**Background**

Builders of winches, augers and drill heads need a slow hydraulic vane motor that turns the load directly, without a gearbox. Their machines work outdoors in rain and mud, start under full load and reverse many times a day. Contractors repair them in ordinary workshops.

**Goals**

- At least 3,500 N m at the shaft, in either direction, from a circuit set to 207 bar continuous.
- At least 250 rpm from a pump that gives 400 l/min.
- No more than 25 l/min of leakage, which is what the machine's return line takes at 2 bar.
- Worn internals can be renewed without scrapping the body.
- Works cost below 3,000 US dollars at 600 motors a year.

**Constraints**

- Mounting: a 203.2 mm pilot bore, 22 mm deep, and six 5/8 inch bolts on a 298.4 mm circle.
- Driven hub: 20-tooth involute spline, 6/12 pitch, 30 degrees, 88.9 mm outside. The shaft ends 124 mm from the mounting face and takes a 3/4-10 retaining bolt. The machine carries the hub, so the shaft sees torque and only stray side load.
- Hoses: two 1-1/2 inch SAE J518 code 61 flanges, both on the same side. Leakage return: SAE J1926, 3/4-16.
- No more than 320 mm behind the mounting face, and no more than 120 kg.
- Mineral oil, -20 to 80 °C.
- The machine has its own brake and relief valve.
- The maker is a hydraulics machine shop. It has no contour grinder and no hob for the customers' output spline.

## Design

**How much oil per turn**

At 207 bar, 3,500 N m with 85% mechanical efficiency needs 3,500 × 2π / (20.7 × 0.85), about 1,250 cm³ a turn. At 400 l/min such a motor can pass 300 rpm, so I size the oil passages for 300 even though 250 is asked.

**Six pockets, and what seals between them**

A vane motor can have two pockets round its rotor or more. I take a 177.8 mm rotor, 76.1 long, with vanes that come out 5.1 mm. Each pocket then carries π × (94² − 88.9²) × 76.1, or 223 cm³ a turn. Two pockets would need a rotor 213 mm long. The ends of the motor take about 213 mm more, so it would be 426 mm long against 320, and the longer stator ring alone adds some 30 kg. Getting the volume from stroke instead needs 13.7 mm, which leaves 3.8 mm of a 17.5 mm vane in its slot. Six pockets give 1,338 cm³ within the length, and an even number cancels the oil's side load on the shaft.

The pockets must also be sealed from each other. Fixed lands would each have to span one vane pitch, 22.5° with 16 vanes. Six lands and six working arcs then use 270° and leave 7.5° for each ramp. That is 12 mm of track, too little for a 14 mm oil hole, with a mean climb of 22°. So I put a second set of six spring-loaded vanes in the stator, riding on the rotor. The lands shrink to 6.8°, the ramps grow to 14.1°, and the climb falls to about 13° at its steepest. The working arc is about 23° after its corners are blended, so one vane always seals it.

The torque follows from the vanes: 20.7 N/mm² × 5.1 × 76.1 is 8.0 kN on each of six working vanes, at a mean radius of 91.45 mm, or 4,408 N m.

**Two sets of vanes that cross**

A rotor vane is 4.7 mm thick with a 9 mm tip radius. Its crown stays in contact up to asin(2.35 / 9), 15°, so the 13° ramp never reaches its edge. Bending at the rotor's rim is 6 × 20.7 × 5.1² / 2 / 4.7², 73 MPa. Both kinds of vane are O1 tool steel, laser-cut from plate, hardened and ground.

The stator vane is 6.1 mm thick, so it bridges the rotor's 4.8 mm slots. Its slot floor stops it after 0.4 mm of lift, too little for a rotor vane's crown to follow it in and lock the rotor.

The motor must seal from standstill, and even at 300 rpm a 43 g vane throws out with only 4 N. Two nested spring pairs push each rotor vane with about 22 N when it is fully out. Headed steel buttons guide them. Lips on the vane and over the rotor's spring seats keep springs and buttons 2.2 mm inside the rotor's faces. The stator springs press with about 88 N a vane, so the rotor vane gives way where the two cross.

**Feeding both ends**

A hardened timing plate, 12.7 mm thick, closes each end of the stator. Six holes feed the pockets from a ring gallery in the housing. Short slots feed the space under each rising vane, which draws about 13 l/min at 300 rpm (0.62 m/s × 4.7 × 76.1). One plate pattern, turned over, serves the other end. That saves a second part and makes both directions alike.

The plates are 16MnCr5, case-hardened and ground flat, as is the rotor except for its broached spline. The stator is 42CrMo4 with an induction-hardened bore. Without a contour grinder, a narrow wheel steps round the track in full-length strokes before polishing. This is slow, and the price of a track that isn't round.

**Housings for 207 bar**

Milling a ring gallery and its port from steel billet costs too much for the price aim, so both housings are ductile iron, sand-cast with a cored gallery. They share all their inside machining; only the front one has mounting ears. The gallery floor is rounded at 6.5 mm and the port's throat blends into it at 4 mm, because this corner carries the pressure swing. Under the floor, 25.8 mm of iron reach down to the bearing's seat. Housings 8 mm shorter would leave 17.8 mm there and a fatigue factor of only 1.2. The bending stress falls with the square of this thickness, 2.1 times, while the oil's lever on the pedestal grows from 21 to 25 mm. That makes the factor 1.2 × 2.1 × 21 / 25, about 2.1. This sum doesn't cover the port's throat, which cuts through the floor over a width of 30 mm and leaves only 9 mm of iron to the bearing's seat.

Twelve 5/8-11 × 8 bolts clamp the stack, six from each end. At 271 N m, greased, each pulls about 114 kN, or 1,366 kN in all. Full pressure over everything between shaft hole and bolt circle parts the stack with 27,450 mm² × 20.7, 568 kN, a factor of 2.4. The remaining 798 kN, at a friction of 0.1 and 108 mm radius, holds 8.6 kN m, so the dowels only have to locate.

Three O-rings on the housing's central pedestal separate gallery and shaft cavity. The two rings of area between them take one port's pressure each, to back the timing plate. The pedestal lies 0.05 mm below the rim so that the bolts don't press it against the plate.

**Shaft and bought parts**

The hub sets the output end at 88.9 mm. Torsion at the 78 mm spline root is 16 × 4,408 / (π × 0.078³), 47 MPa. The shaft is 42CrMo4, turned, induction hardened and ground. Its rotor spline is hobbed. The output spline is ball-milled on a dividing head, since there is no hob for it.

The bearings are 6218: a 90 mm bore is the standard size that just passes the 88.9 mm spline. A 3-1/2 inch lip seal, O-rings, dowels, screws and a plug for the spare drain are also bought. The front seal plate, zinc-plated C45 like the rear one, doubles as the mounting pilot.

**Assembly**

Dowels go into the stator, then rotor and vanes. From each face in turn go the springs with their buttons, an O-ring and a timing plate, held by two small screws. This closed cartridge is lowered onto the rear housing. The front housing follows, then the main bolts, tightened crosswise. The shaft slides through, the bearings are pressed on, and the seal plates close the ends.

**Check against the brief**

- Torque, 3,500 N m: to be tested, also from standstill. The ideal 4,408 N m allows 20% of losses.
- Speed, 250 rpm: to be tested. It uses 335 l/min before leakage. Filling under the rising vanes at full speed needs the same test.
- Leakage, 25 l/min: to be tested. I estimate 5 l/min with the rotor centred and 17 with it against one plate. At 17 the oil runs through the 6 mm drain passage at 10 m/s, so the pressure at the shaft seal needs measuring too.
- Continuous 207 bar: to be tested. The bolts hold; the gallery corner has an estimated fatigue factor of 2.1, but I have no estimate for it at the port's throat or the stator's vane slots. A cast housing that can burst beside people needs about 2, which so rough a 2.1 doesn't show. Before release all three places must be worked out, and thickened where they fall short; then a housing and a stator must be proved by pressure cycling.
- Both directions: met by symmetry.
- Renewable internals: met. Rotor, vanes, track and plates leave as one cartridge.
- Length, 320 mm: met, 289. Mass, 120 kg: met, 113.
- Pilot, bolts, hub, hoses and drain: met. The pilot is 203.15 mm across and 19 high. Six 17 mm holes lie on a 298.4 mm circle; the 20-tooth 6/12 spline ends at 124 mm, tapped 3/4-10. Both 1-1/2 inch code 61 ports face one way, and the drain is 3/4-16.
- Weather and oil temperature: to be tested, with nitrile and fluorocarbon seals and painted housings. The stator's rim, the plates' edges and the bolt heads are only blackened and would rust, so they need paint too.
- Cost: not costed. Cast housings with common machining and the single plate pattern serve it; track grinding and spline milling work against it. Castings and machine hours must be priced before release.

The tightest point is the rotor's end play. It is 0.10 mm loose, and I estimate 0.03 to 0.06 once the bolts are tight. With both ports at full pressure it may fall to 0.01 at the rotor's bore, which a rotor 12 °C warmer than the stator uses up (76.1 × 11.5e-6 × 12). More play would add leakage, but the rotor must not seize: its length has to be settled by a sum that includes this heat. The main bolt heads also seal the 2 bar drain metal to metal, so their seats must be milled clean.

design.py (build123d, millimetres) builds the pieces and their assembly, and ends with product, the parts list, where each made piece names the folder of its shop programs. Its other words: bodies: what moves as one, the first standing still; joins: how the copies of a body hold; joints: a tree, each at 0 in the pose drawn; stops: copies that meet at the end of a range; followers: pushed along until they touch; springs: their two ends; order: each copy with the way it comes from, and how far; show: about six seconds of the product at work; stands: false if it is held, hung or bolted down; mounted: what a wall, door or bench holds; yearly: how many are made in a year; spec: the ratings, loads, sizes and flows of such a product.

FILE: design.py
"""Hydraulic vane motor, 1340 cm3 a turn: 16 rotor vanes cross 6 stator vanes."""
from functools import cache
from math import acos, cos, pi, radians, sin, sqrt, tan

from build123d import *


# The stack: housing, timing plate, stator, timing plate, housing
HOUSING_D, HOUSING_L = 254, 84.2
PLATE_T = 12.7
STATOR_D, STATOR_L = 273, 76.2
STATOR_Z = HOUSING_L + PLATE_T
STACK_L = 2 * STATOR_Z + STATOR_L
SHAFT_HOLE_D = 108
BOLT_R, BOLT_D, BOLT_L, BOLT_PITCH = 107.95, 15.875, 203.2, 25.4 / 11  # 5/8-11 x 8, on an 8-1/2 inch circle
BOLT_HOLE_D, BOLT_SINK_D, BOLT_SINK = 16.7, 25, 22  # each head, greased, seals the drain's 2 bar on a finish-milled seat at 500 MPa
BOLT_HEAD_ANGLE, BOLT_TAP_ANGLE, BOLT_TAP_DEPTH = 15, 45, 56
DOWEL_D, DOWEL_L, DOWEL_TIGHT_D, DOWEL_SLIP_D, DOWEL_DEPTH = 15.88, 50.8, 15.86, 15.92, 23  # tight in the stator, they pilot plates and housings
CORD, GROOVE_W, GROOVE_DEPTH = 2.5, 3.4, 1.9  # O-rings and their face grooves
MAIN_RING, PEDESTAL_RINGS = 242, (114, 130, 146)  # O-ring bores
VENT_W, VENT_DEPTH, BYPASS_D = 5, 1, 20  # a groove in each timing plate leads what seeps to the bolts round the dowels and into the drain

# Housings: z runs inward from the outer face, y points to the port pad
STOCK, DRAFT = 3, 1  # the cast sides lean for the sand
FRONT_D = 256.8
EAR_CIRCLE_R, EAR_R, EAR_T, EAR_SPLAY, EAR_FILLET = 149.2, 22.2, 30, 12, 14
EAR_HOLE_D, EAR_SPOT_D, EAR_SPOT = 17, 40, 1  # for 5/8 mounting bolts
EAR_BACK_SPOT = 2
PORT_Z = HOUSING_L / 2
PAD_Y = 147.5
PAD_W, PAD_L, PAD_NOSE_W, PAD_SIDE_L, PAD_R, WEB_W = 94, 70, 47, 52, 9.5, 128
PORT_D, PORT_DEPTH, PORT_NECK_D = 38.1, 27, 28  # SAE J518 code 61, 1-1/2 inch
FLANGE_X, FLANGE_Z, FLANGE_TAP_D, FLANGE_PITCH = 69.85, 35.7, 12.7, 25.4 / 13  # its 1/2-13 holes
FLANGE_THREAD, FLANGE_DEPTH = 27, 30  # that standard's depth of thread, in a flat-bottomed hole
DRAIN_ANGLE, DRAIN_Z = 26, 38.1  # level with the relief behind the bearing
DRAIN_SPOT_D, DRAIN_SPOT = 32, 2.5
DRAIN_FACE_R = HOUSING_D / 2 - DRAIN_SPOT
DRAIN_D, DRAIN_PITCH, DRAIN_DEPTH, DRAIN_HOLE_D = 19.05, 25.4 / 16, 20, 6  # SAE J1926, 3/4-16
DRAIN_SEAT_D, DRAIN_SEAT_L, DRAIN_SEAT_ANGLE = 20.6, 2.5, 15  # that standard's cone for the fitting's O-ring
GALLERY_R, PEDESTAL_R, GALLERY_Z, NOTCH_D, NOTCH_DEPTH = 94.5, 79, 60, 16, 16
THROAT_W, THROAT_H, THROAT_Y, THROAT_Z, THROAT_L = 30, 20, 98, 31, 45
GALLERY_FILLET, THROAT_FILLET, THROAT_BLEND = 6.5, 9, 4  # the gallery's floor carries the pedestal: it is round, and the throat blends into it
PEDESTAL_DROP = 0.05  # ground below the rim, so that the main bolts don't press it against the timing plate
BEARING_BORE, BEARING_D, BEARING_W, BEARING_Z = 90, 160, 30, 4  # ball bearing 6218
BEARING_PLAY, SEAT_EDGE = 0.2, 0.3  # on each side of an outer ring, so that the two don't load each other; the seat's lead-in
SEAT_Z = BEARING_Z + BEARING_W + BEARING_PLAY
RELIEF_D, RELIEF_Z = 146, 42

# Seal plates: the front one is the mounting pilot
COVER_D, COVER_T, COVER_EDGE = 203.15, 19, 0.8  # enters an 8 inch bore
SCREW_R, SCREW_D, SCREW_L, SCREW_PITCH = 88.9, 9.525, 25.4, 25.4 / 16  # 3/8-16 x 1
SCREW_HOLE_D, SCREW_SINK_D, SCREW_SINK, SCREW_TAP_DEPTH = 10.3, 16, 10.5, 24
SPIGOT_D, SPIGOT_BORE, SPIGOT_H, RECESS_Z = 159.96, 148, BEARING_Z - BEARING_PLAY, 1
COVER_CORD, COVER_GROOVE_R, COVER_GROOVE_W, COVER_GROOVE_DEPTH = 2, 81.45, 2.7, 1.5  # the O-ring lies in the plate, round the spigot
SEAL_D, SEAL_W, SEAL_Z, SEAL_GRIP = 114.3, 12.7, -12, 0.3  # lip seal 3-1/2 x 4-1/2 x 1/2, oversize by its grip
COVER_BORE, DIRT_GROOVE_R, DIRT_GROOVE_DEPTH = 92, 54.3, 3.2

# Shaft: z runs forward from the rear housing's outer face
SHAFT_D, SHAFT_OUT, NOSE_D, NOSE_L = 88.9, 124, 82, 6
BODY_D, JOURNAL_D, NECK_W, SHAFT_END_Z, CENTRE_DEPTH = 98.8, 90.02, 3, 4, 6  # journals m5
SHAFT_TIP_Z = STACK_L + SHAFT_OUT
SHOULDER_Z = BEARING_Z + BEARING_W
OUT_TEETH, OUT_ROOT_D, OUT_FILLET, OUT_PLAY, OUT_L, RUN_OUT_R = 20, 78, 2, 0.15, 76, 15
OUT_SPLINE = (25.4 / 6, OUT_TEETH, 30, OUT_ROOT_D, SHAFT_D, OUT_PLAY)  # side fit in an ANSI B92.1 hub, 6/12 pitch, 30 degrees
HUB_MODULE, HUB_TEETH, HUB_ANGLE, HUB_PLAY = 1.75, 59, 25, 0.15  # the rotor's spline
HUB_TIP_D, HUB_MINOR_D, HUB_MAJOR_D = HUB_MODULE * (HUB_TEETH + 2), 100, 107.5
END_TAP_D, END_PITCH, END_DEPTH, END_SINK_D = 19.05, 25.4 / 10, 40, 25  # 3/4-10 for the driven hub's bolt

# Cartridge, all of it
ROTOR_R, END_PLAY, VANES, POCKETS = 88.9, 0.1, 16, 6  # rotor and vanes are ground to match their stator's length; the main bolts take up about half of this play
ROTOR_L = STATOR_L - END_PLAY
LAND_R, ARC_R, RAMP_FROM, RAMP_TO, RAMP_BLEND = 89.15, 94, 3.4, 17.5, 15  # angles count from a stator vane
STATOR_VANE_ANGLE = 30
SLOT_W, VANE_T, TIP_R = 4.8, 4.7, 9  # the play lets the higher pressure in behind a vane, which holds it on its track
ROTOR_SLOT_R, VANE_H, STEP_L, STEP_H, STEP_R = 69, 17.5, 12, 6.5, 1
ROOT_HOLE_D = 6  # ends each rotor slot: it carries the oil behind the vane, and the wheel runs out in it
# A stator vane bridges the rotor's slots. Its own slot's floor stops it before a rotor vane's crown can sink in after it.
STATOR_SLOT_W, STATOR_VANE_T, STATOR_VANE_H, STATOR_TIP_R, STATOR_LIFT = 6.2, 6.1, 12, 12, 0.4
STATOR_SLOT_R = ROTOR_R + STATOR_VANE_H + STATOR_LIFT
CORNER_HOLE_D, CORNER_HOLE_Y = 3, 2.8  # the wheel runs out in them, each side of the floor
POCKET_W, POCKET_DEPTH, POCKET_CORNER, SEAT_W, SPRING_DEPTH = 9, 11, 2.2, 12.5, 6.5
# A lip on the vane and one over the rotor's seat keep button and springs off the timing plate.
LIP_T, LIP_H, UNDERCUT_D, UNDERCUT_W = 2.2, 1.8, 8, 15.2
ROTOR_SEAT_R, ROTOR_POCKET_R, STATOR_SEAT_R, STATOR_POCKET_R = 58.5, 85, 116, 98
SCALLOP_FROM, SCALLOP_TO, SCALLOP_W, SCALLOP_DEPTH = (93, 8), (90.5, 13.5), 12, 16  # radius, angle; a vane has passed the scallop before the vane ahead is vented
OIL_HOLE_AT, OIL_HOLE_D = (92.5, 9), 14
FEED_FROM, FEED_TO, FEED_W = (80.25, 7.5), (80.25, 14), 6.5  # oil flows in under a rising vane until a degree past the ramp's end
BALANCE_AT, BALANCE_D = ((62.25, -10), (70.25, 13)), 3.5  # the inner pedestal ring takes the far port's pressure, the outer one the near port's
KEEPER_ANGLE, KEEPER_D, KEEPER_L, KEEPER_PITCH = 60, 4.83, 19, 25.4 / 32  # 10-32 x 3/4
KEEPER_HOLE_D, KEEPER_SINK_D, KEEPER_SINK, KEEPER_TAP_DEPTH = 5.3, 9, 5.5, 16
BUTTON_D, BUTTON_T, STEM_D, STEM_L, BUTTON_EDGE = 7.8, 2, 4.2, 9, 0.5
OUTER_SPRING = dict(wire=0.8, outer=8, active_coils=10, free_length=30, hand="right")
INNER_SPRING = dict(wire=0.6, outer=5.7, active_coils=13, free_length=26, hand="left")  # wound against the outer one, so that they can't mesh
STATOR_SPRING = dict(wire=1.1, outer=8, active_coils=5, free_length=20)  # twice as strong as a rotor pair: the rotor vane gives way
STATOR_SPRING_L = STATOR_SEAT_R - ROTOR_R - STATOR_VANE_H

SHAFT_ANGLE = 3.75
AXIS_HEIGHT = EAR_CIRCLE_R * sin(radians(60)) + EAR_R
UP, DOWN = (Align.CENTER, Align.CENTER, Align.MIN), (Align.CENTER, Align.CENTER, Align.MAX)


def polar(r, angle):
    return r * cos(radians(angle)), r * sin(radians(angle))


def section(*points):
    """A half section (r, z), to be revolved about Z."""
    with BuildSketch(Plane.XZ) as sketch:
        Polygon(*points, align=None)
    return sketch.sketch


def groove_section(r, z, width=GROOVE_W, depth=GROOVE_DEPTH):
    """A groove of that mean radius, in a face at z."""
    with BuildSketch(Plane.XZ) as sketch:
        with Locations((r, z)):
            Rectangle(width, 2 * depth)
    return sketch.sketch


def spline_gap(module, teeth, angle, root_d, tip_d, play=0, root_r=0):
    """One gap of an involute spline, on the x axis."""
    pitch_r, pressure = module * teeth / 2, radians(angle)

    def flank(r):
        roll = acos(pitch_r * cos(pressure) / r)
        half = (pi * module / 2 + play) / (2 * pitch_r) + tan(roll) - roll - tan(pressure) + pressure
        return r * cos(half), r * sin(half)

    root, tip = flank(root_d / 2), flank(tip_d / 2 + 0.5)
    with BuildSketch() as gap:
        with BuildLine():
            mirror(ThreePointArc(root, flank(pitch_r), tip), Plane.XZ)
            Line(root, (root[0], -root[1]))
            Line(tip, (tip[0], -tip[1]))
        make_face()
        if root_r:
            fillet(gap.vertices().group_by(Axis.X)[0], root_r)
    return gap.face()


def spring_pocket(seat_r, end_r):
    """A spring's pocket along the x axis; the cutter runs across at the seat to leave it flat."""
    inward = POCKET_CORNER if end_r > seat_r else -POCKET_CORNER
    with BuildSketch() as pocket:
        with Locations(((seat_r + end_r) / 2, 0)):
            RectangleRounded(abs(end_r - seat_r), POCKET_W, POCKET_CORNER)
        with Locations((seat_r + inward, 0)):
            SlotOverall(SEAT_W, 2 * POCKET_CORNER, rotation=90)
    return pocket.face()


def oil_slot(start, end, width):
    with BuildSketch() as slot:
        SlotArc(Edge.make_line(polar(*start), polar(*end)), width)
    return slot.sketch


def pad(start, flare=0):
    """The cast port pad from z = start to its inner end; it flares into the ears' web."""
    side = PAD_W / 2 - tan(radians(DRAFT)) * (PORT_Z + PAD_SIDE_L / 2 - start)
    corner, nose = (side, PORT_Z + PAD_SIDE_L / 2 - start), (PAD_NOSE_W / 2, PORT_Z + PAD_L / 2 - start)
    half = [(PAD_W / 2 + 2 * flare, -1), (PAD_W / 2 + 2 * flare, 0)] * bool(flare) + [(PAD_W / 2, 0), corner, nose]
    with BuildPart() as block:
        with BuildSketch(Plane.XZ.offset(-PAD_Y - STOCK).shift_origin((0, PAD_Y + STOCK, start))) as plan:
            Polygon(*half, *[(-x, z) for x, z in reversed(half)], align=None)
            fillet([v for v in plan.vertices() if abs(v.Y - corner[1]) < 0.01], PAD_R)
            if flare:
                fillet([v for v in plan.vertices() if abs(abs(v.X) - PAD_W / 2) < 0.01], flare)
        extrude(amount=PAD_Y - BOLT_R)
        split(bisect_by=Plane((0, PAD_Y + STOCK, start), z_dir=(0, cos(radians(DRAFT)), sin(radians(DRAFT)))), keep=Keep.BOTTOM)
    return block.part


@cache
def front_casting():
    """Parted at the mounting face."""
    with BuildPart() as casting:
        with BuildSketch(Plane.XY.offset(-STOCK)) as flange:
            Circle(FRONT_D / 2)
            with BuildSketch(mode=Mode.PRIVATE) as ear:
                with BuildLine():
                    tip = CenterArc((EAR_CIRCLE_R, 0), EAR_R, EAR_SPLAY - 90, 180 - 2 * EAR_SPLAY)
                    Polyline(tip @ 1, tip @ 1 + (tip % 1) * EAR_T * 1.5, tip @ 0 - (tip % 0) * EAR_T * 1.5, tip @ 0)
                make_face()
            with PolarLocations(0, 6):
                add(ear.sketch)
            fillet([v for v in flange.vertices() if abs(Vector(v).length - FRONT_D / 2) < 0.01 and abs(v.Y) > 1], EAR_FILLET)
            Polygon((WEB_W / 2, BOLT_R), (WEB_W / 2, PAD_Y + 1), (PAD_W / 2 + 8, PAD_Y + STOCK + 0.5),
                    (-PAD_W / 2 - 8, PAD_Y + STOCK + 0.5), (-WEB_W / 2, PAD_Y + 1), (-WEB_W / 2, BOLT_R), align=None)
        extrude(amount=STOCK + EAR_T, taper=DRAFT)
        with BuildSketch(Plane.XY.offset(-STOCK)):
            Circle(FRONT_D / 2)
        extrude(amount=HOUSING_L + 2 * STOCK, taper=DRAFT)
        add(pad(EAR_T, flare=5))
    return casting.part


@cache
def rear_casting():
    """Parted through the port."""
    with BuildPart() as casting:
        with BuildSketch(Plane.XY.offset(PORT_Z)):
            Circle(HOUSING_D / 2 + 0.5)
        extrude(amount=PORT_Z + STOCK, taper=DRAFT)
        add(pad(PORT_Z))
        mirror(about=Plane.XY.offset(PORT_Z))
    return casting.part


@cache
def gallery():
    """The cored ring that spreads the oil, and its throat under the port"""
    top = HOUSING_L + STOCK
    with BuildPart() as core:
        with BuildSketch(Plane.XZ) as ring:
            Polygon((PEDESTAL_R + 1, GALLERY_Z), (GALLERY_R - 1, GALLERY_Z), (GALLERY_R, top), (PEDESTAL_R, top), align=None)
            fillet(ring.vertices().group_by(Axis.Y)[0], GALLERY_FILLET)
        revolve(axis=Axis.Z)
        with BuildPart() as throat:
            with Locations((0, THROAT_Y, THROAT_Z)):
                Box(THROAT_W, THROAT_H, THROAT_L, align=UP)
            fillet(throat.edges(), THROAT_FILLET)
        fillet(core.edges(Select.NEW), THROAT_BLEND)
    return core.part


DRAIN_FACE = Plane((*polar(DRAIN_FACE_R, DRAIN_ANGLE), DRAIN_Z), x_dir=(0, 0, 1), z_dir=(*polar(1, DRAIN_ANGLE), 0))
OUTER_FACE, INNER_FACE = Plane.XY.rotated((180, 0, 0)), Plane.XY.offset(HOUSING_L)


def holes(plane, r, count, angle, d, depth):
    """A circle of holes in a face that is square to the axis."""
    with BuildPart() as tools:
        with Locations(plane.origin):
            with PolarLocations(r, count, angle):
                Cylinder(d / 2, depth, align=DOWN if plane.z_dir.Z > 0 else UP)
    return tools.part


def machined_housing(casting):
    """All that both housings have in common."""
    with BuildPart() as housing:
        add(casting)
        split(bisect_by=Plane.XY)
        split(bisect_by=INNER_FACE, keep=Keep.BOTTOM)
        add(gallery(), mode=Mode.SUBTRACT)
        bore = section((0, 0), (BEARING_D / 2 + SEAT_EDGE, 0), (BEARING_D / 2, SEAT_EDGE),
                       (BEARING_D / 2, SEAT_Z), (RELIEF_D / 2, SEAT_Z), (RELIEF_D / 2, RELIEF_Z),
                       (SHAFT_HOLE_D / 2, RELIEF_Z), (SHAFT_HOLE_D / 2, HOUSING_L), (0, HOUSING_L))
        revolve(bore, Axis.Z, mode=Mode.SUBTRACT)
        with Locations(INNER_FACE):
            Cylinder((PEDESTAL_R + GALLERY_R) / 2, PEDESTAL_DROP, align=DOWN, mode=Mode.SUBTRACT)
        for ring in (MAIN_RING, *PEDESTAL_RINGS):
            revolve(groove_section((ring + CORD) / 2, HOUSING_L), Axis.Z, mode=Mode.SUBTRACT)
        for circle in ((OUTER_FACE, BOLT_R, 6, BOLT_HEAD_ANGLE, BOLT_HOLE_D, HOUSING_L),
                       (OUTER_FACE, BOLT_R, 6, BOLT_HEAD_ANGLE, BOLT_SINK_D, BOLT_SINK),
                       (OUTER_FACE, SCREW_R, 6, 0, SCREW_D, SCREW_TAP_DEPTH),
                       (INNER_FACE, BOLT_R, 6, BOLT_TAP_ANGLE, BOLT_D, BOLT_TAP_DEPTH),
                       (INNER_FACE, BOLT_R, 1, DRAIN_ANGLE, DRAIN_HOLE_D, HOUSING_L - DRAIN_Z),
                       (INNER_FACE, BOLT_R, 2, 0, DOWEL_SLIP_D, DOWEL_DEPTH),
                       (INNER_FACE, OIL_HOLE_AT[0], POCKETS, STATOR_VANE_ANGLE + OIL_HOLE_AT[1], NOTCH_D, NOTCH_DEPTH)):
            add(holes(*circle), mode=Mode.SUBTRACT)
        with Locations(Plane((0, PAD_Y, PORT_Z), x_dir=(1, 0, 0), z_dir=(0, 1, 0))):
            Box(WEB_W, 2 * HOUSING_L, 2 * STOCK, align=UP, mode=Mode.SUBTRACT)
            CounterBoreHole(PORT_NECK_D / 2, PORT_D / 2, PORT_DEPTH, PAD_Y - THROAT_Y)
            with GridLocations(FLANGE_X, FLANGE_Z, 2, 2):
                Hole(FLANGE_TAP_D / 2, FLANGE_DEPTH)
        with Locations(DRAIN_FACE):
            Cylinder(DRAIN_SPOT_D / 2, 2 * STOCK, align=UP, mode=Mode.SUBTRACT)
            CounterBoreHole(DRAIN_HOLE_D / 2, DRAIN_D / 2, DRAIN_DEPTH, DRAIN_FACE_R - RELIEF_D / 2 + 2)
            Cone(DRAIN_SEAT_D / 2 - DRAIN_SEAT_L * tan(radians(DRAIN_SEAT_ANGLE)), DRAIN_SEAT_D / 2, DRAIN_SEAT_L, align=DOWN, mode=Mode.SUBTRACT)
    return housing.part


def make_front_housing():
    with BuildPart() as housing:
        add(machined_housing(front_casting()))
        with PolarLocations(EAR_CIRCLE_R, 6):
            Hole(EAR_HOLE_D / 2)
            Cylinder(EAR_SPOT_D / 2, 2 * EAR_SPOT, mode=Mode.SUBTRACT)
            with Locations((0, 0, EAR_T)):
                Cylinder(EAR_SPOT_D / 2, 2 * EAR_BACK_SPOT, mode=Mode.SUBTRACT)
    return housing.part


def make_rear_housing():
    return machined_housing(rear_casting())


def seal_plate(*middle):
    """A disc outside z = 0 whose spigot holds the bearing's outer ring; middle closes its section."""
    r = COVER_D / 2
    with BuildPart() as plate:
        revolve(section((r - COVER_EDGE, -COVER_T), (r, COVER_EDGE - COVER_T), (r, 0), (SPIGOT_D / 2, 0), (SPIGOT_D / 2, SPIGOT_H - SEAT_EDGE),
                        (SPIGOT_D / 2 - SEAT_EDGE, SPIGOT_H), (SPIGOT_BORE / 2, SPIGOT_H), (SPIGOT_BORE / 2, RECESS_Z), *middle), Axis.Z)
        revolve(groove_section(COVER_GROOVE_R, 0, COVER_GROOVE_W, COVER_GROOVE_DEPTH), Axis.Z, mode=Mode.SUBTRACT)
        with Locations(OUTER_FACE.offset(COVER_T)):
            with PolarLocations(SCREW_R, 6):
                CounterBoreHole(SCREW_HOLE_D / 2, SCREW_SINK_D / 2, SCREW_SINK)
    return plate.part


def make_front_seal_plate():
    r, v = DIRT_GROOVE_R, DIRT_GROOVE_DEPTH
    return seal_plate((SEAL_D / 2 + 0.4, RECESS_Z), (SEAL_D / 2, RECESS_Z - 1.2), (SEAL_D / 2, SEAL_Z), (COVER_BORE / 2, SEAL_Z),
                      (COVER_BORE / 2, COVER_EDGE - COVER_T), (COVER_BORE / 2 + COVER_EDGE, -COVER_T),
                      (r - v, -COVER_T), (r, v - COVER_T), (r + v, -COVER_T))


def make_rear_seal_plate():
    return seal_plate((0, RECESS_Z), (0, -COVER_T))


def make_timing_plate():
    """The housing lies at z = 0, the rotor at z = PLATE_T. Turned over, it serves the other ends of the pockets."""
    with BuildPart() as plate:
        with BuildSketch():
            Circle(HOUSING_D / 2)
            Circle(SHAFT_HOLE_D / 2, mode=Mode.SUBTRACT)
            with PolarLocations(BOLT_R, 12, BOLT_HEAD_ANGLE):
                Circle(BOLT_HOLE_D / 2, mode=Mode.SUBTRACT)
            with PolarLocations(BOLT_R, 2):
                Circle(DOWEL_SLIP_D / 2, mode=Mode.SUBTRACT)
            for (r, angle), d in ((OIL_HOLE_AT, OIL_HOLE_D), *((at, BALANCE_D) for at in BALANCE_AT)):
                with PolarLocations(r, POCKETS, STATOR_VANE_ANGLE + angle):
                    Circle(d / 2, mode=Mode.SUBTRACT)
            with PolarLocations(0, POCKETS, STATOR_VANE_ANGLE):
                add(oil_slot(FEED_FROM, FEED_TO, FEED_W), mode=Mode.SUBTRACT)
        extrude(amount=PLATE_T)
        revolve(groove_section(BOLT_R, 0, VENT_W, VENT_DEPTH), Axis.Z, mode=Mode.SUBTRACT)
        add(holes(OUTER_FACE, BOLT_R, 2, 0, BYPASS_D, VENT_DEPTH), mode=Mode.SUBTRACT)
        with Locations(OUTER_FACE):
            with PolarLocations(BOLT_R, 2, -KEEPER_ANGLE):
                CounterBoreHole(KEEPER_HOLE_D / 2, KEEPER_SINK_D / 2, KEEPER_SINK)
    return plate.part


@cache
def stator_bore():
    """Six pockets: a land at each stator vane, a ramp, the sealing arc, a ramp."""
    pitch = 360 / POCKETS
    corners = ((LAND_R, -RAMP_FROM), (LAND_R, RAMP_FROM), (ARC_R, RAMP_TO), (ARC_R, pitch - RAMP_TO), (LAND_R, pitch - RAMP_FROM))
    with BuildSketch() as bore:
        with BuildLine():
            for k in range(POCKETS):
                turn = STATOR_VANE_ANGLE + k * pitch
                for (r0, a0), (r1, a1) in zip(corners, corners[1:]):
                    ThreePointArc(polar(r0, turn + a0), polar((r0 + r1) / 2, turn + (a0 + a1) / 2), polar(r1, turn + a1))
        make_face()
        fillet(bore.vertices(), RAMP_BLEND)
    return bore.face()

def make_stator():
    """About its middle, the same both ways round."""
    face = Plane.XY.offset(STATOR_L / 2)
    with BuildPart() as stator:
        with BuildSketch():
            Circle(STATOR_D / 2)
            add(stator_bore(), mode=Mode.SUBTRACT)
            with PolarLocations(STATOR_SLOT_R / 2, POCKETS, STATOR_VANE_ANGLE):
                Rectangle(STATOR_SLOT_R, STATOR_SLOT_W, mode=Mode.SUBTRACT)
            with PolarLocations(STATOR_SLOT_R, POCKETS, STATOR_VANE_ANGLE), GridLocations(1, 2 * CORNER_HOLE_Y, 1, 2):
                Circle(CORNER_HOLE_D / 2, mode=Mode.SUBTRACT)
            with PolarLocations(BOLT_R, 12, BOLT_HEAD_ANGLE):
                Circle(BOLT_HOLE_D / 2, mode=Mode.SUBTRACT)
            with PolarLocations(BOLT_R, 2):
                Circle(DOWEL_TIGHT_D / 2, mode=Mode.SUBTRACT)
        extrude(amount=STATOR_L / 2, both=True)
        with BuildPart(mode=Mode.PRIVATE) as cuts:
            scallop = oil_slot(SCALLOP_FROM, SCALLOP_TO, SCALLOP_W)
            for shape, depth in ((scallop + scallop.mirror(Plane.XZ), SCALLOP_DEPTH), (spring_pocket(STATOR_SEAT_R, STATOR_POCKET_R), POCKET_DEPTH)):
                with BuildSketch(face):
                    with PolarLocations(0, POCKETS, STATOR_VANE_ANGLE):
                        add(shape)
                extrude(amount=depth, dir=(0, 0, -1))
            revolve(groove_section((MAIN_RING + CORD) / 2, STATOR_L / 2), Axis.Z)
            add(holes(face, BOLT_R, 2, -KEEPER_ANGLE, KEEPER_D, KEEPER_TAP_DEPTH))
        add(cuts.part, mode=Mode.SUBTRACT)
        add(cuts.part, rotation=(0, 180, 0), mode=Mode.SUBTRACT)
    return stator.part


@cache
def rotor_bore():
    with BuildSketch() as bore:
        Circle(HUB_MAJOR_D / 2)
        with PolarLocations(0, HUB_TEETH):
            add(spline_gap(HUB_MODULE, HUB_TEETH, HUB_ANGLE, HUB_MINOR_D, HUB_MAJOR_D), mode=Mode.SUBTRACT)
    return bore.face()


def make_rotor():
    with BuildPart() as rotor:
        with BuildSketch():
            Circle(ROTOR_R)
            add(rotor_bore(), mode=Mode.SUBTRACT)
            with PolarLocations(ROTOR_SLOT_R, VANES):
                Circle(ROOT_HOLE_D / 2, mode=Mode.SUBTRACT)
                Rectangle(ROTOR_R, SLOT_W, align=(Align.MIN, Align.CENTER), mode=Mode.SUBTRACT)
        extrude(amount=ROTOR_L / 2, both=True)
        with BuildSketch(Plane.XY.offset(ROTOR_L / 2), Plane.XY.offset(-ROTOR_L / 2)):
            with PolarLocations(0, VANES):
                add(spring_pocket(ROTOR_SEAT_R + LIP_H, ROTOR_POCKET_R))
        extrude(amount=POCKET_DEPTH, both=True, mode=Mode.SUBTRACT)
        with BuildSketch(*[Plane.XY.offset(side * (ROTOR_L - POCKET_DEPTH - LIP_T) / 2) for side in (1, -1)]):  # the seats, under their lips
            with PolarLocations(ROTOR_SEAT_R + UNDERCUT_D / 2, VANES):
                SlotOverall(UNDERCUT_W, UNDERCUT_D, rotation=90)
        extrude(amount=(POCKET_DEPTH - LIP_T) / 2, both=True, mode=Mode.SUBTRACT)
        with Locations(Plane.XY.offset(ROTOR_L / 2), OUTER_FACE.offset(ROTOR_L / 2)):  # lead-ins for the shaft
            Cone(HUB_MINOR_D / 2 - 1, SHAFT_HOLE_D / 2, (SHAFT_HOLE_D - HUB_MINOR_D) / 2 + 1, align=DOWN, mode=Mode.SUBTRACT)
    return rotor.part


def vane(height, thickness, tip_r):
    """A blade along z with its rounded tip at x = 0."""
    with BuildPart() as blade:
        with BuildSketch():
            with Locations((-tip_r, 0)):
                Circle(tip_r)
            Rectangle(2 * height, thickness, mode=Mode.INTERSECT)
        extrude(amount=ROTOR_L / 2, both=True)
    return blade.part


def make_rotor_vane():
    with BuildPart() as blade:
        add(vane(VANE_H, VANE_T, TIP_R))
        with BuildSketch(Plane.XZ):
            with GridLocations(1, ROTOR_L - STEP_L - LIP_T, 1, 2), Locations((-VANE_H, 0)):
                RectangleRounded(2 * STEP_H, STEP_L - LIP_T, STEP_R)
            with GridLocations(1, ROTOR_L, 1, 2), Locations((-VANE_H, 0)):
                Rectangle(2 * (STEP_H - LIP_H), 2 * STEP_L)
        extrude(amount=VANE_T, both=True, mode=Mode.SUBTRACT)
    return blade.part


def make_stator_vane():
    return vane(STATOR_VANE_H, STATOR_VANE_T, STATOR_TIP_R)


def make_spring_button():
    with BuildPart() as button:
        Cylinder(BUTTON_D / 2, BUTTON_T, align=UP)
        Cylinder(STEM_D / 2, STEM_L, align=DOWN)
        tail, neck, crown = button.edges().filter_by(GeomType.CIRCLE).group_by(Axis.Z)
        fillet(tail + crown + neck.sort_by(SortBy.RADIUS)[:1], BUTTON_EDGE)
    return button.part


def make_spring(sizes, length):
    with BuildPart() as coil:
        Cylinder(sizes["outer"] / 2, length, align=UP)
        Hole(sizes["outer"] / 2 - sizes["wire"])
    return coil.part


def shaft_outline():
    """(r, z) from the rear end to the nose."""
    body, journal, tip, front = BODY_D / 2, JOURNAL_D / 2, HUB_TIP_D / 2, STACK_L - SHOULDER_Z
    hub_from, hub_to, rise = STATOR_Z + 1, STATOR_Z + STATOR_L - 1, tip - body
    return [(journal - 1.5, SHAFT_END_Z), (journal, SHAFT_END_Z + 1.5), (journal, SHOULDER_Z), (body, SHOULDER_Z),
            (body, hub_from), (tip, hub_from + rise), (tip, hub_to - rise), (body, hub_to), (body, front), (journal, front),
            (journal, front + BEARING_W), (SHAFT_D / 2, front + BEARING_W + 2), (SHAFT_D / 2, SHAFT_TIP_Z - NOSE_L), (NOSE_D / 2, SHAFT_TIP_Z)]


def make_shaft():
    with BuildPart() as shaft:
        revolve(section((0, SHAFT_END_Z + CENTRE_DEPTH), (CENTRE_DEPTH * tan(radians(30)), SHAFT_END_Z), *shaft_outline(), (0, SHAFT_TIP_Z)), Axis.Z)
        with Locations((0, 0, SHAFT_TIP_Z)):
            CounterSinkHole(END_TAP_D / 2, END_SINK_D / 2, END_DEPTH, 60)
        with BuildSketch(Plane.XZ):  # reliefs for the grinding wheel
            with Locations((JOURNAL_D / 2, SHOULDER_Z - NECK_W / 2), (JOURNAL_D / 2, STACK_L - SHOULDER_Z + NECK_W / 2)):
                Circle(NECK_W / 2)
        revolve(axis=Axis.Z, mode=Mode.SUBTRACT)
        with BuildSketch(Plane.XY.offset(STATOR_Z)):
            with PolarLocations(0, HUB_TEETH):
                add(spline_gap(HUB_MODULE, HUB_TEETH, HUB_ANGLE, HUB_MODULE * (HUB_TEETH - 2.5), HUB_TIP_D, HUB_PLAY))
        extrude(amount=STATOR_L, mode=Mode.SUBTRACT)
        with BuildPart(mode=Mode.PRIVATE) as groove:
            gap = Pos(Z=SHAFT_TIP_Z - OUT_L) * spline_gap(*OUT_SPLINE, root_r=OUT_FILLET)
            extrude(gap, OUT_L, dir=(0, 0, 1))
            revolve(gap, Axis((OUT_ROOT_D / 2 + RUN_OUT_R, 0, SHAFT_TIP_Z - OUT_L), (0, -1, 0)), 60)
        with PolarLocations(0, OUT_TEETH):
            add(groove.part, mode=Mode.SUBTRACT)
    return shaft.part


def cap_screw(d, length, key):
    """ASME B18.3 socket head cap screw."""
    with BuildPart() as screw:
        Cylinder(0.75 * d, d, align=UP)
        Cylinder(d / 2, length, align=DOWN)
        ends = screw.edges().filter_by(GeomType.CIRCLE).group_by(Axis.Z)
        chamfer(ends[0] + ends[-1], d / 14)
        with BuildSketch(Plane.XY.offset(d)):
            RegularPolygon(key / 2, 6, major_radius=False)
        extrude(amount=-0.55 * d, mode=Mode.SUBTRACT)
    return screw.part


def make_dowel():
    with BuildPart() as dowel:
        Cylinder(DOWEL_D / 2, DOWEL_L)
        chamfer(dowel.edges().filter_by(GeomType.CIRCLE), 1)
    return dowel.part


def make_drain_plug():
    with BuildPart() as plug:
        Cylinder(11.2, 4.8, align=UP)
        Cylinder(DRAIN_D / 2, 11, align=DOWN)
        with BuildSketch(Plane.XY.offset(4.8)):
            RegularPolygon(7.94 / 2, 6, major_radius=False)
        extrude(amount=-7, mode=Mode.SUBTRACT)
    return plug.part


def o_ring(bore, cord):
    with BuildPart() as ring:
        Torus((bore + cord) / 2, cord / 2)
    return ring.part


def bearing_ring(inside, outside):
    with BuildPart() as ring:
        Cylinder(outside / 2, BEARING_W, align=UP)
        Hole(inside / 2)
        chamfer(ring.edges().filter_by(GeomType.CIRCLE).filter_by(lambda e: round(2 * e.radius) in (BEARING_BORE, BEARING_D)), 1.5)
    return ring.part


def make_shaft_seal():
    """The air side lies on z = 0."""
    r, out = (SHAFT_D - SEAL_GRIP) / 2, (SEAL_D + SEAL_GRIP) / 2
    with BuildPart() as seal:
        revolve(section((out - 0.8, 0), (out, 1.2), (out, SEAL_W), (out - 3, SEAL_W), (out - 3, 3.5), (r + 4, 3.5), (r + 4, SEAL_W - 1),
                        (r + 2.6, SEAL_W - 1), (r, 9), (r + 2.5, 3.5), (r + 2.5, 0)), Axis.Z)
    return seal.part


def vane_reach(angle):
    """The radius of a rotor vane's tip where it touches the stator."""
    track = Face(stator_bore().outer_wire().offset_2d(-TIP_R))
    return round((track & Edge.make_line((0, 0), polar(ARC_R, angle))).edge().length + TIP_R, 2)


# Each end has a frame on its outer face, z inward; the rear one is also the shaft's.
REAR = Location(Plane((0, STACK_L, AXIS_HEIGHT), x_dir=(1, 0, 0), z_dir=(0, -1, 0)))
FRONT = REAR * Pos(Z=STACK_L) * Rot(Y=180)
ENDS, MIDDLE, OUTWARD = (FRONT, REAR), REAR * Pos(Z=STACK_L / 2), Rot(X=180)
VANE_ANGLES = sorted((SHAFT_ANGLE + 360 / VANES * k for k in range(VANES)), key=vane_reach, reverse=True)
ROTOR_SLOTS = [MIDDLE * Rot(Z=angle) for angle in VANE_ANGLES]
STATOR_SLOTS = [MIDDLE * Rot(Z=STATOR_VANE_ANGLE + 360 / POCKETS * k) for k in range(POCKETS)]
SPRING_Z = (ROTOR_L / 2 - SPRING_DEPTH, SPRING_DEPTH - ROTOR_L / 2)
REACH = [vane_reach(angle) for angle in VANE_ANGLES]
ROTOR_SEATS = [slot * Pos(ROTOR_SEAT_R, 0, z) * Rot(Y=90) for slot in ROTOR_SLOTS for z in SPRING_Z]
BUTTONS = [slot * Pos(reach - VANE_H + STEP_H - BUTTON_T, 0, z) * Rot(Y=90) for slot, reach in zip(ROTOR_SLOTS, REACH) for z in SPRING_Z]
ON_ARC, ON_RAMP, ON_LAND = ROTOR_SEATS[:16], ROTOR_SEATS[16:24], ROTOR_SEATS[24:]
ARC_L, RAMP_L, LAND_L = [reach - VANE_H + STEP_H - BUTTON_T - ROTOR_SEAT_R for reach in sorted(set(REACH), reverse=True)]
STATOR_SEATS = [slot * Pos(STATOR_SEAT_R, 0, z) * Rot(Y=-90) for slot in STATOR_SLOTS for z in SPRING_Z]


def around(r, count, angle, z):
    """Places on a circle at both ends, heads outward."""
    return [end * Pos(Z=z) * place * OUTWARD for end in ENDS for place in PolarLocations(r, count, angle)]


if __name__ == "__main__":
    timing_plate, rotor_vane, stator_vane, button, dowel = make_timing_plate(), make_rotor_vane(), make_stator_vane(), make_spring_button(), make_dowel()
    bolt, screw, keeper = cap_screw(BOLT_D, BOLT_L, 12.7), cap_screw(SCREW_D, SCREW_L, 7.94), cap_screw(KEEPER_D, KEEPER_L, 3.97)
    sunk = GROOVE_DEPTH - CORD / 2
    assembly = Compound(children=[
        FRONT * make_front_housing(),  # Front housing-1
        REAR * make_rear_housing(),  # Rear housing-1
        MIDDLE * make_stator(),  # Stator-1
        *[end * Pos(Z=HOUSING_L) * timing_plate for end in ENDS],  # Timing plate
        FRONT * make_front_seal_plate(),  # Front seal plate-1
        REAR * make_rear_seal_plate(),  # Rear seal plate-1
        REAR * Rot(Z=SHAFT_ANGLE) * make_shaft(),  # Shaft-1
        MIDDLE * Rot(Z=SHAFT_ANGLE) * make_rotor(),  # Rotor-1
        *[slot * Pos(X=reach) * rotor_vane for slot, reach in zip(ROTOR_SLOTS, REACH)],  # Rotor vane
        *[seat * make_spring(OUTER_SPRING, ARC_L) for seat in ON_ARC],  # Outer rotor spring
        *[seat * make_spring(OUTER_SPRING, RAMP_L) for seat in ON_RAMP],  # Outer rotor spring on ramp
        *[seat * make_spring(OUTER_SPRING, LAND_L) for seat in ON_LAND],  # Outer rotor spring on land
        *[seat * make_spring(INNER_SPRING, ARC_L) for seat in ON_ARC],  # Inner rotor spring
        *[seat * make_spring(INNER_SPRING, RAMP_L) for seat in ON_RAMP],  # Inner rotor spring on ramp
        *[seat * make_spring(INNER_SPRING, LAND_L) for seat in ON_LAND],  # Inner rotor spring on land
        *[place * button for place in BUTTONS],  # Spring button
        *[slot * Pos(X=ROTOR_R) * Rot(Z=180) * stator_vane for slot in STATOR_SLOTS],  # Stator vane
        *[seat * make_spring(STATOR_SPRING, STATOR_SPRING_L) for seat in STATOR_SEATS],  # Stator spring
        *[end * Pos(Z=BEARING_Z) * bearing_ring(BEARING_BORE, 111) for end in ENDS],  # Bearing inner ring
        *[end * Pos(Z=BEARING_Z) * bearing_ring(111.2, BEARING_D) for end in ENDS],  # Bearing outer ring
        FRONT * Pos(Z=SEAL_Z) * make_shaft_seal(),  # Shaft seal-1
        *[place * bolt for place in around(BOLT_R, 6, BOLT_HEAD_ANGLE, BOLT_SINK)],  # Main bolt
        *[place * screw for place in around(SCREW_R, 6, 0, SCREW_SINK - COVER_T)],  # Seal plate screw
        *[place * keeper for place in around(BOLT_R, 2, KEEPER_ANGLE, HOUSING_L + KEEPER_SINK)],  # Timing plate screw
        *[place * dowel for place in around(BOLT_R, 2, 0, HOUSING_L + PLATE_T / 2)],  # Dowel
        *[end * Pos(Z=z) * o_ring(MAIN_RING, CORD) for z in (HOUSING_L - sunk, STATOR_Z + sunk) for end in ENDS],  # Main O-ring
        *[end * Pos(Z=HOUSING_L - sunk) * o_ring(PEDESTAL_RINGS[0], CORD) for end in ENDS],  # Inner pedestal O-ring
        *[end * Pos(Z=HOUSING_L - sunk) * o_ring(PEDESTAL_RINGS[1], CORD) for end in ENDS],  # Middle pedestal O-ring
        *[end * Pos(Z=HOUSING_L - sunk) * o_ring(PEDESTAL_RINGS[2], CORD) for end in ENDS],  # Outer pedestal O-ring
        *[end * Pos(Z=COVER_CORD / 2 - COVER_GROOVE_DEPTH) * o_ring(BEARING_D, COVER_CORD) for end in ENDS],  # Seal plate O-ring
        FRONT * Location(DRAIN_FACE) * make_drain_plug(),  # Drain plug-1
    ])


def copies(name, *numbers):
    return [f"{name}-{n}" for n in numbers]


def made(name, material, finish, **more):
    return {name: {"folder": name.lower().replace(" ", "_"), "material": material, "finish": finish, **more}}


def male(d, pitch, start, end):
    return [{"male": True, "d": d, "pitch": pitch, "from": [0, 0, start], "to": [0, 0, end]}]


def point(place, z=0):
    return list((place * Pos(Z=z)).position)


def put(names, way, travel):
    return {"put": names, "from": [0, way, 0], "travel": travel}


def way_out(slot):
    return list((slot * Pos(X=1)).position - slot.position)


STAGES = {"rotor spring": ON_ARC, "rotor spring on ramp": ON_RAMP, "rotor spring on land": ON_LAND}
ROTOR_SPRINGS = [f"{name}-{n + 1}" for name, seats in STAGES.items() for n in range(len(seats))]
SIDES = ((1, -1), (2, 1))  # the copy's number at each end, and the way out along y
LEAST_REACH = ROTOR_SLOT_R - sqrt(ROOT_HOLE_D**2 - VANE_T**2) / 2 + VANE_H  # a rotor vane's back is in the root of its slot
STATOR_DIP = sum(r - sqrt(r**2 - SLOT_W**2 / 4) for r in (STATOR_TIP_R, ROTOR_R))  # a stator vane's crown lies on both edges of a rotor slot
RATED_BAR = 207  # continuous rating
BEARING = "deep groove ball bearing 6218, 90 x 160 x 30"
STEEL = {"material": "alloy steel 42CrMo4", "finish": "blackened steel"}
product = {
    "name": "Hydraulic vane motor",
    "yearly": 600,
    "pieces": {
        **made("Front housing", "ductile iron", "#7d8789 paint"),
        **made("Rear housing", "ductile iron", "#7d8789 paint"),
        **made("Stator", "alloy steel 42CrMo4", "blackened steel"),
        **made("Timing plate", "case-hardening steel 16MnCr5", "blackened steel"),
        **made("Front seal plate", "steel C45", "zinc steel"),
        **made("Rear seal plate", "steel C45", "zinc steel"),
        **made("Shaft", "alloy steel 42CrMo4", "steel"),
        **made("Rotor", "case-hardening steel 16MnCr5", "steel"),
        **made("Rotor vane", "tool steel O1", "steel"),
        **made("Stator vane", "tool steel O1", "steel"),
        **made("Spring button", "cold-heading steel C10C", "steel"),
        **{key: entry for kind in ("Outer", "Inner") for name in STAGES for key, entry in made(f"{kind} {name}", "spring steel", "steel").items()},
        **made("Stator spring", "spring steel", "steel"),
        "Bearing inner ring": {"bought": BEARING, "material": "bearing steel 100Cr6", "finish": "steel", "grams": 700},
        "Bearing outer ring": {"bought": BEARING, "material": "bearing steel 100Cr6", "finish": "steel", "grams": 1500},
        "Shaft seal": {"bought": "rotary shaft seal 88.9 x 114.3 x 12.7, type TCN, nbr", "material": "rubber NBR", "finish": "black rubber", "grams": 110},
        "Main bolt": {"bought": "socket head cap screw 5/8-11 x 8, ASME B18.3", **STEEL, "threads": male(BOLT_D, BOLT_PITCH, 57 - BOLT_L, -BOLT_L)},
        "Seal plate screw": {"bought": "socket head cap screw 3/8-16 x 1, ASME B18.3", **STEEL, "threads": male(SCREW_D, SCREW_PITCH, 0, -SCREW_L)},
        "Timing plate screw": {"bought": "socket head cap screw 10-32 x 3/4, ASME B18.3", **STEEL, "threads": male(KEEPER_D, KEEPER_PITCH, 0, -KEEPER_L)},
        "Dowel": {"bought": "hardened dowel pin 5/8 x 2, ASME B18.8.2", "material": "bearing steel 100Cr6", "finish": "steel"},
        "Drain plug": {"bought": "hollow hex plug SAE J1926 3/4-16 with its NBR seal", "material": "mild steel S235", "finish": "zinc steel", "threads": male(DRAIN_D, DRAIN_PITCH, -DRAIN_SEAT_L, -11)},
        "Main O-ring": {"bought": f"ORING {MAIN_RING}x{CORD}", "material": "rubber NBR"},
        # The pedestal's O-rings are 90 Shore A: they bridge its gap to the timing plate at full pressure
        **{f"{name} pedestal O-ring": {"bought": f"ORING {ring}x{CORD}", "material": "rubber FKM"} for name, ring in zip(("Inner", "Middle", "Outer"), PEDESTAL_RINGS)},
        "Seal plate O-ring": {"bought": f"ORING {BEARING_D}x{COVER_CORD}", "material": "rubber NBR"},
    },
    "bodies": {
        "case": ["Front housing-1"],
        # The rotor turns the shaft by its spline, with backlash, and floats endwise between the timing plates
        "rotor": ["Shaft-1", "Rotor-1", *copies("Bearing inner ring", 1, 2),
                  *[f"{kind} {name}" for kind in ("Outer", "Inner") for name in ROTOR_SPRINGS]],
        # The buttons are loose, and only their springs keep them against the vane
        **{f"vane {n}": [f"Rotor vane-{n}", *copies("Spring button", 2 * n - 1, 2 * n)] for n in range(1, VANES + 1)},
        **{f"stator vane {n}": [f"Stator vane-{n}"] for n in range(1, POCKETS + 1)},
    },
    "joins": [
        *[[ring, "Shaft-1", "press"] for ring in copies("Bearing inner ring", 1, 2)],
        *[[f"Dowel-{n}", "Stator-1", "press"] for n in range(1, 5)],
        ["Shaft seal-1", "Front seal plate-1", "press"],
    ],
    "joints": [
        {"name": "shaft", "type": "hinge", "on": "case", "moves": "rotor", "at": point(MIDDLE), "axis": [0, 1, 0]},
        *[{"name": f"vane {n}", "type": "slide", "on": "rotor", "moves": f"vane {n}", "at": point(slot * Pos(X=ROTOR_R)), "axis": way_out(slot),
           "range": [LEAST_REACH - reach, ARC_R - reach]} for n, (slot, reach) in enumerate(zip(ROTOR_SLOTS, REACH), 1)],
        *[{"name": f"stator vane {n}", "type": "slide", "on": "case", "moves": f"stator vane {n}", "at": point(slot * Pos(X=LAND_R)), "axis": way_out(slot),
           "range": [-STATOR_DIP, STATOR_LIFT]} for n, slot in enumerate(STATOR_SLOTS, 1)],
    ],
    "stops": [
        *[{"joint": f"vane {n}", "at": LEAST_REACH - reach, "between": [f"Rotor vane-{n}", "Rotor-1"]} for n, reach in enumerate(REACH, 1)],
        *[{"joint": f"stator vane {n}", "at": STATOR_LIFT, "between": [f"Stator vane-{n}", "Stator-1"]} for n in range(1, POCKETS + 1)],
    ],

    "followers": [
        *[{"joint": f"stator vane {n}", "between": [f"Stator vane-{n}", "Rotor-1"], "toward": -1} for n in range(1, POCKETS + 1)],
        *[{"joint": f"vane {n}", "between": [f"Rotor vane-{n}", "Stator-1", *copies("Stator vane", *range(1, POCKETS + 1))], "toward": 1} for n in range(1, VANES + 1)],
    ],
    "springs": [
        *[{"copy": f"{kind} {ROTOR_SPRINGS[n]}", "from": ["rotor", point(seat)], "to": [f"vane {n // 2 + 1}", point(top)]}
          for kind in ("Outer", "Inner") for n, (seat, top) in enumerate(zip(ROTOR_SEATS, BUTTONS))],
        *[{"copy": f"Stator spring-{n + 1}", "from": ["case", point(seat)], "to": [f"stator vane {n // 2 + 1}", point(seat, STATOR_SPRING_L)]}
          for n, seat in enumerate(STATOR_SEATS)],
    ],
    "order": [
        {"group": "cartridge", "steps": [
            {"put": ["Stator-1"]},
            *[put(copies("Dowel", 2 * side - 1, 2 * side), way, 30) for side, way in SIDES],
            put(["Rotor-1"], -1, 90),
            put(copies("Stator vane", *range(1, POCKETS + 1)), -1, 90),
            put(copies("Rotor vane", *range(1, VANES + 1)), -1, 90),
            *[step for side, way in SIDES for step in (
                put(copies("Stator spring", *range(side, 2 * POCKETS + 1, 2)), way, 20),
                *[step for n in range(side, 2 * VANES + 1, 2) for step in (
                    {"group": f"spring set {n}", "steps": [
                        {"put": [f"Spring button-{n}"]},
                        *[{"put": [f"{kind} {ROTOR_SPRINGS[n - 1]}"], "from": [-v for v in way_out(ROTOR_SLOTS[(n - 1) // 2])], "travel": 25} for kind in ("Inner", "Outer")]]},
                    # squeezed, to pass the lips
                    {"put": [f"@spring set {n}"], "path": [[-LIP_H * v for v in way_out(ROTOR_SLOTS[(n - 1) // 2])], [0, 20 * way, 0]]})],
                put([f"Main O-ring-{side + 2}"], way, 10),
                put([f"Timing plate-{side}"], way, 40),
                put(copies("Timing plate screw", 2 * side - 1, 2 * side), way, 30))]]},
        *[{"group": f"{name} end", "steps": [
            {"put": [f"{name} housing-1"]},
            put([f"{ring} O-ring-{side}" for ring in ("Main", "Inner pedestal", "Middle pedestal", "Outer pedestal")], -way, 10)]}
          for name, (side, way) in zip(("Front", "Rear"), SIDES)],
        {"put": ["@Rear end"]},
        put(["@cartridge"], -1, 60),
        put(["@Front end"], -1, 60),
        *[put(copies("Main bolt", *range(6 * side - 5, 6 * side + 1)), way, 240) for side, way in SIDES],
        put(["Shaft-1"], -1, 290),
        *[put([f"Bearing inner ring-{side}", f"Bearing outer ring-{side}"], way, 170) for side, way in SIDES],
        {"group": "seal carrier", "steps": [{"put": ["Front seal plate-1"]}, put(["Shaft seal-1", "Seal plate O-ring-1"], 1, 20)]},
        put(["@seal carrier"], -1, 140),  # over a thin sleeve that keeps the lip off the spline
        {"group": "rear cover", "steps": [{"put": ["Rear seal plate-1"]}, put(["Seal plate O-ring-2"], -1, 20)]},
        put(["@rear cover"], 1, 30),
        *[put(copies("Seal plate screw", *range(6 * side - 5, 6 * side + 1)), way, 40) for side, way in SIDES],
        {"put": ["Drain plug-1"], "from": list(Plane(FRONT * Location(DRAIN_FACE)).z_dir), "travel": 30},
    ],
    "show": [{"move": {"shaft": 360}, "seconds": 4, "steady": True}, {"move": {"shaft": 180}, "seconds": 2, "steady": True}],
    "spec": {
        "size": [343, 413, 303], "grams": 113000,
        "mates": [["Front housing-1", f"PCD {2 * EAR_CIRCLE_R}"]],
        "loads": [{"joint": "shaft", "newton_metres": 4400}, *[{"in": name, "bar": RATED_BAR} for name in ("Front housing-1", "Rear housing-1", "Stator-1")]],
        "flows": [*[{"of": "hydraulic oil", "bar": RATED_BAR, "in": point(end * Pos(0, PAD_Y - 3, PORT_Z)), "bore": 12,
                     "out": point(end * Pos(*polar(OIL_HOLE_AT[0], 90 + OIL_HOLE_AT[1]), STATOR_Z - PLATE_T / 2))} for end in ENDS],
                  {"of": "hydraulic oil", "bar": 2, "in": point(REAR * Pos(*polar(60, DRAIN_ANGLE), DRAIN_Z)), "out": point(REAR * Location(DRAIN_FACE), -12), "bore": 4}],
    },
    "stands": False,
    "mounted": ["Front housing-1"],
}
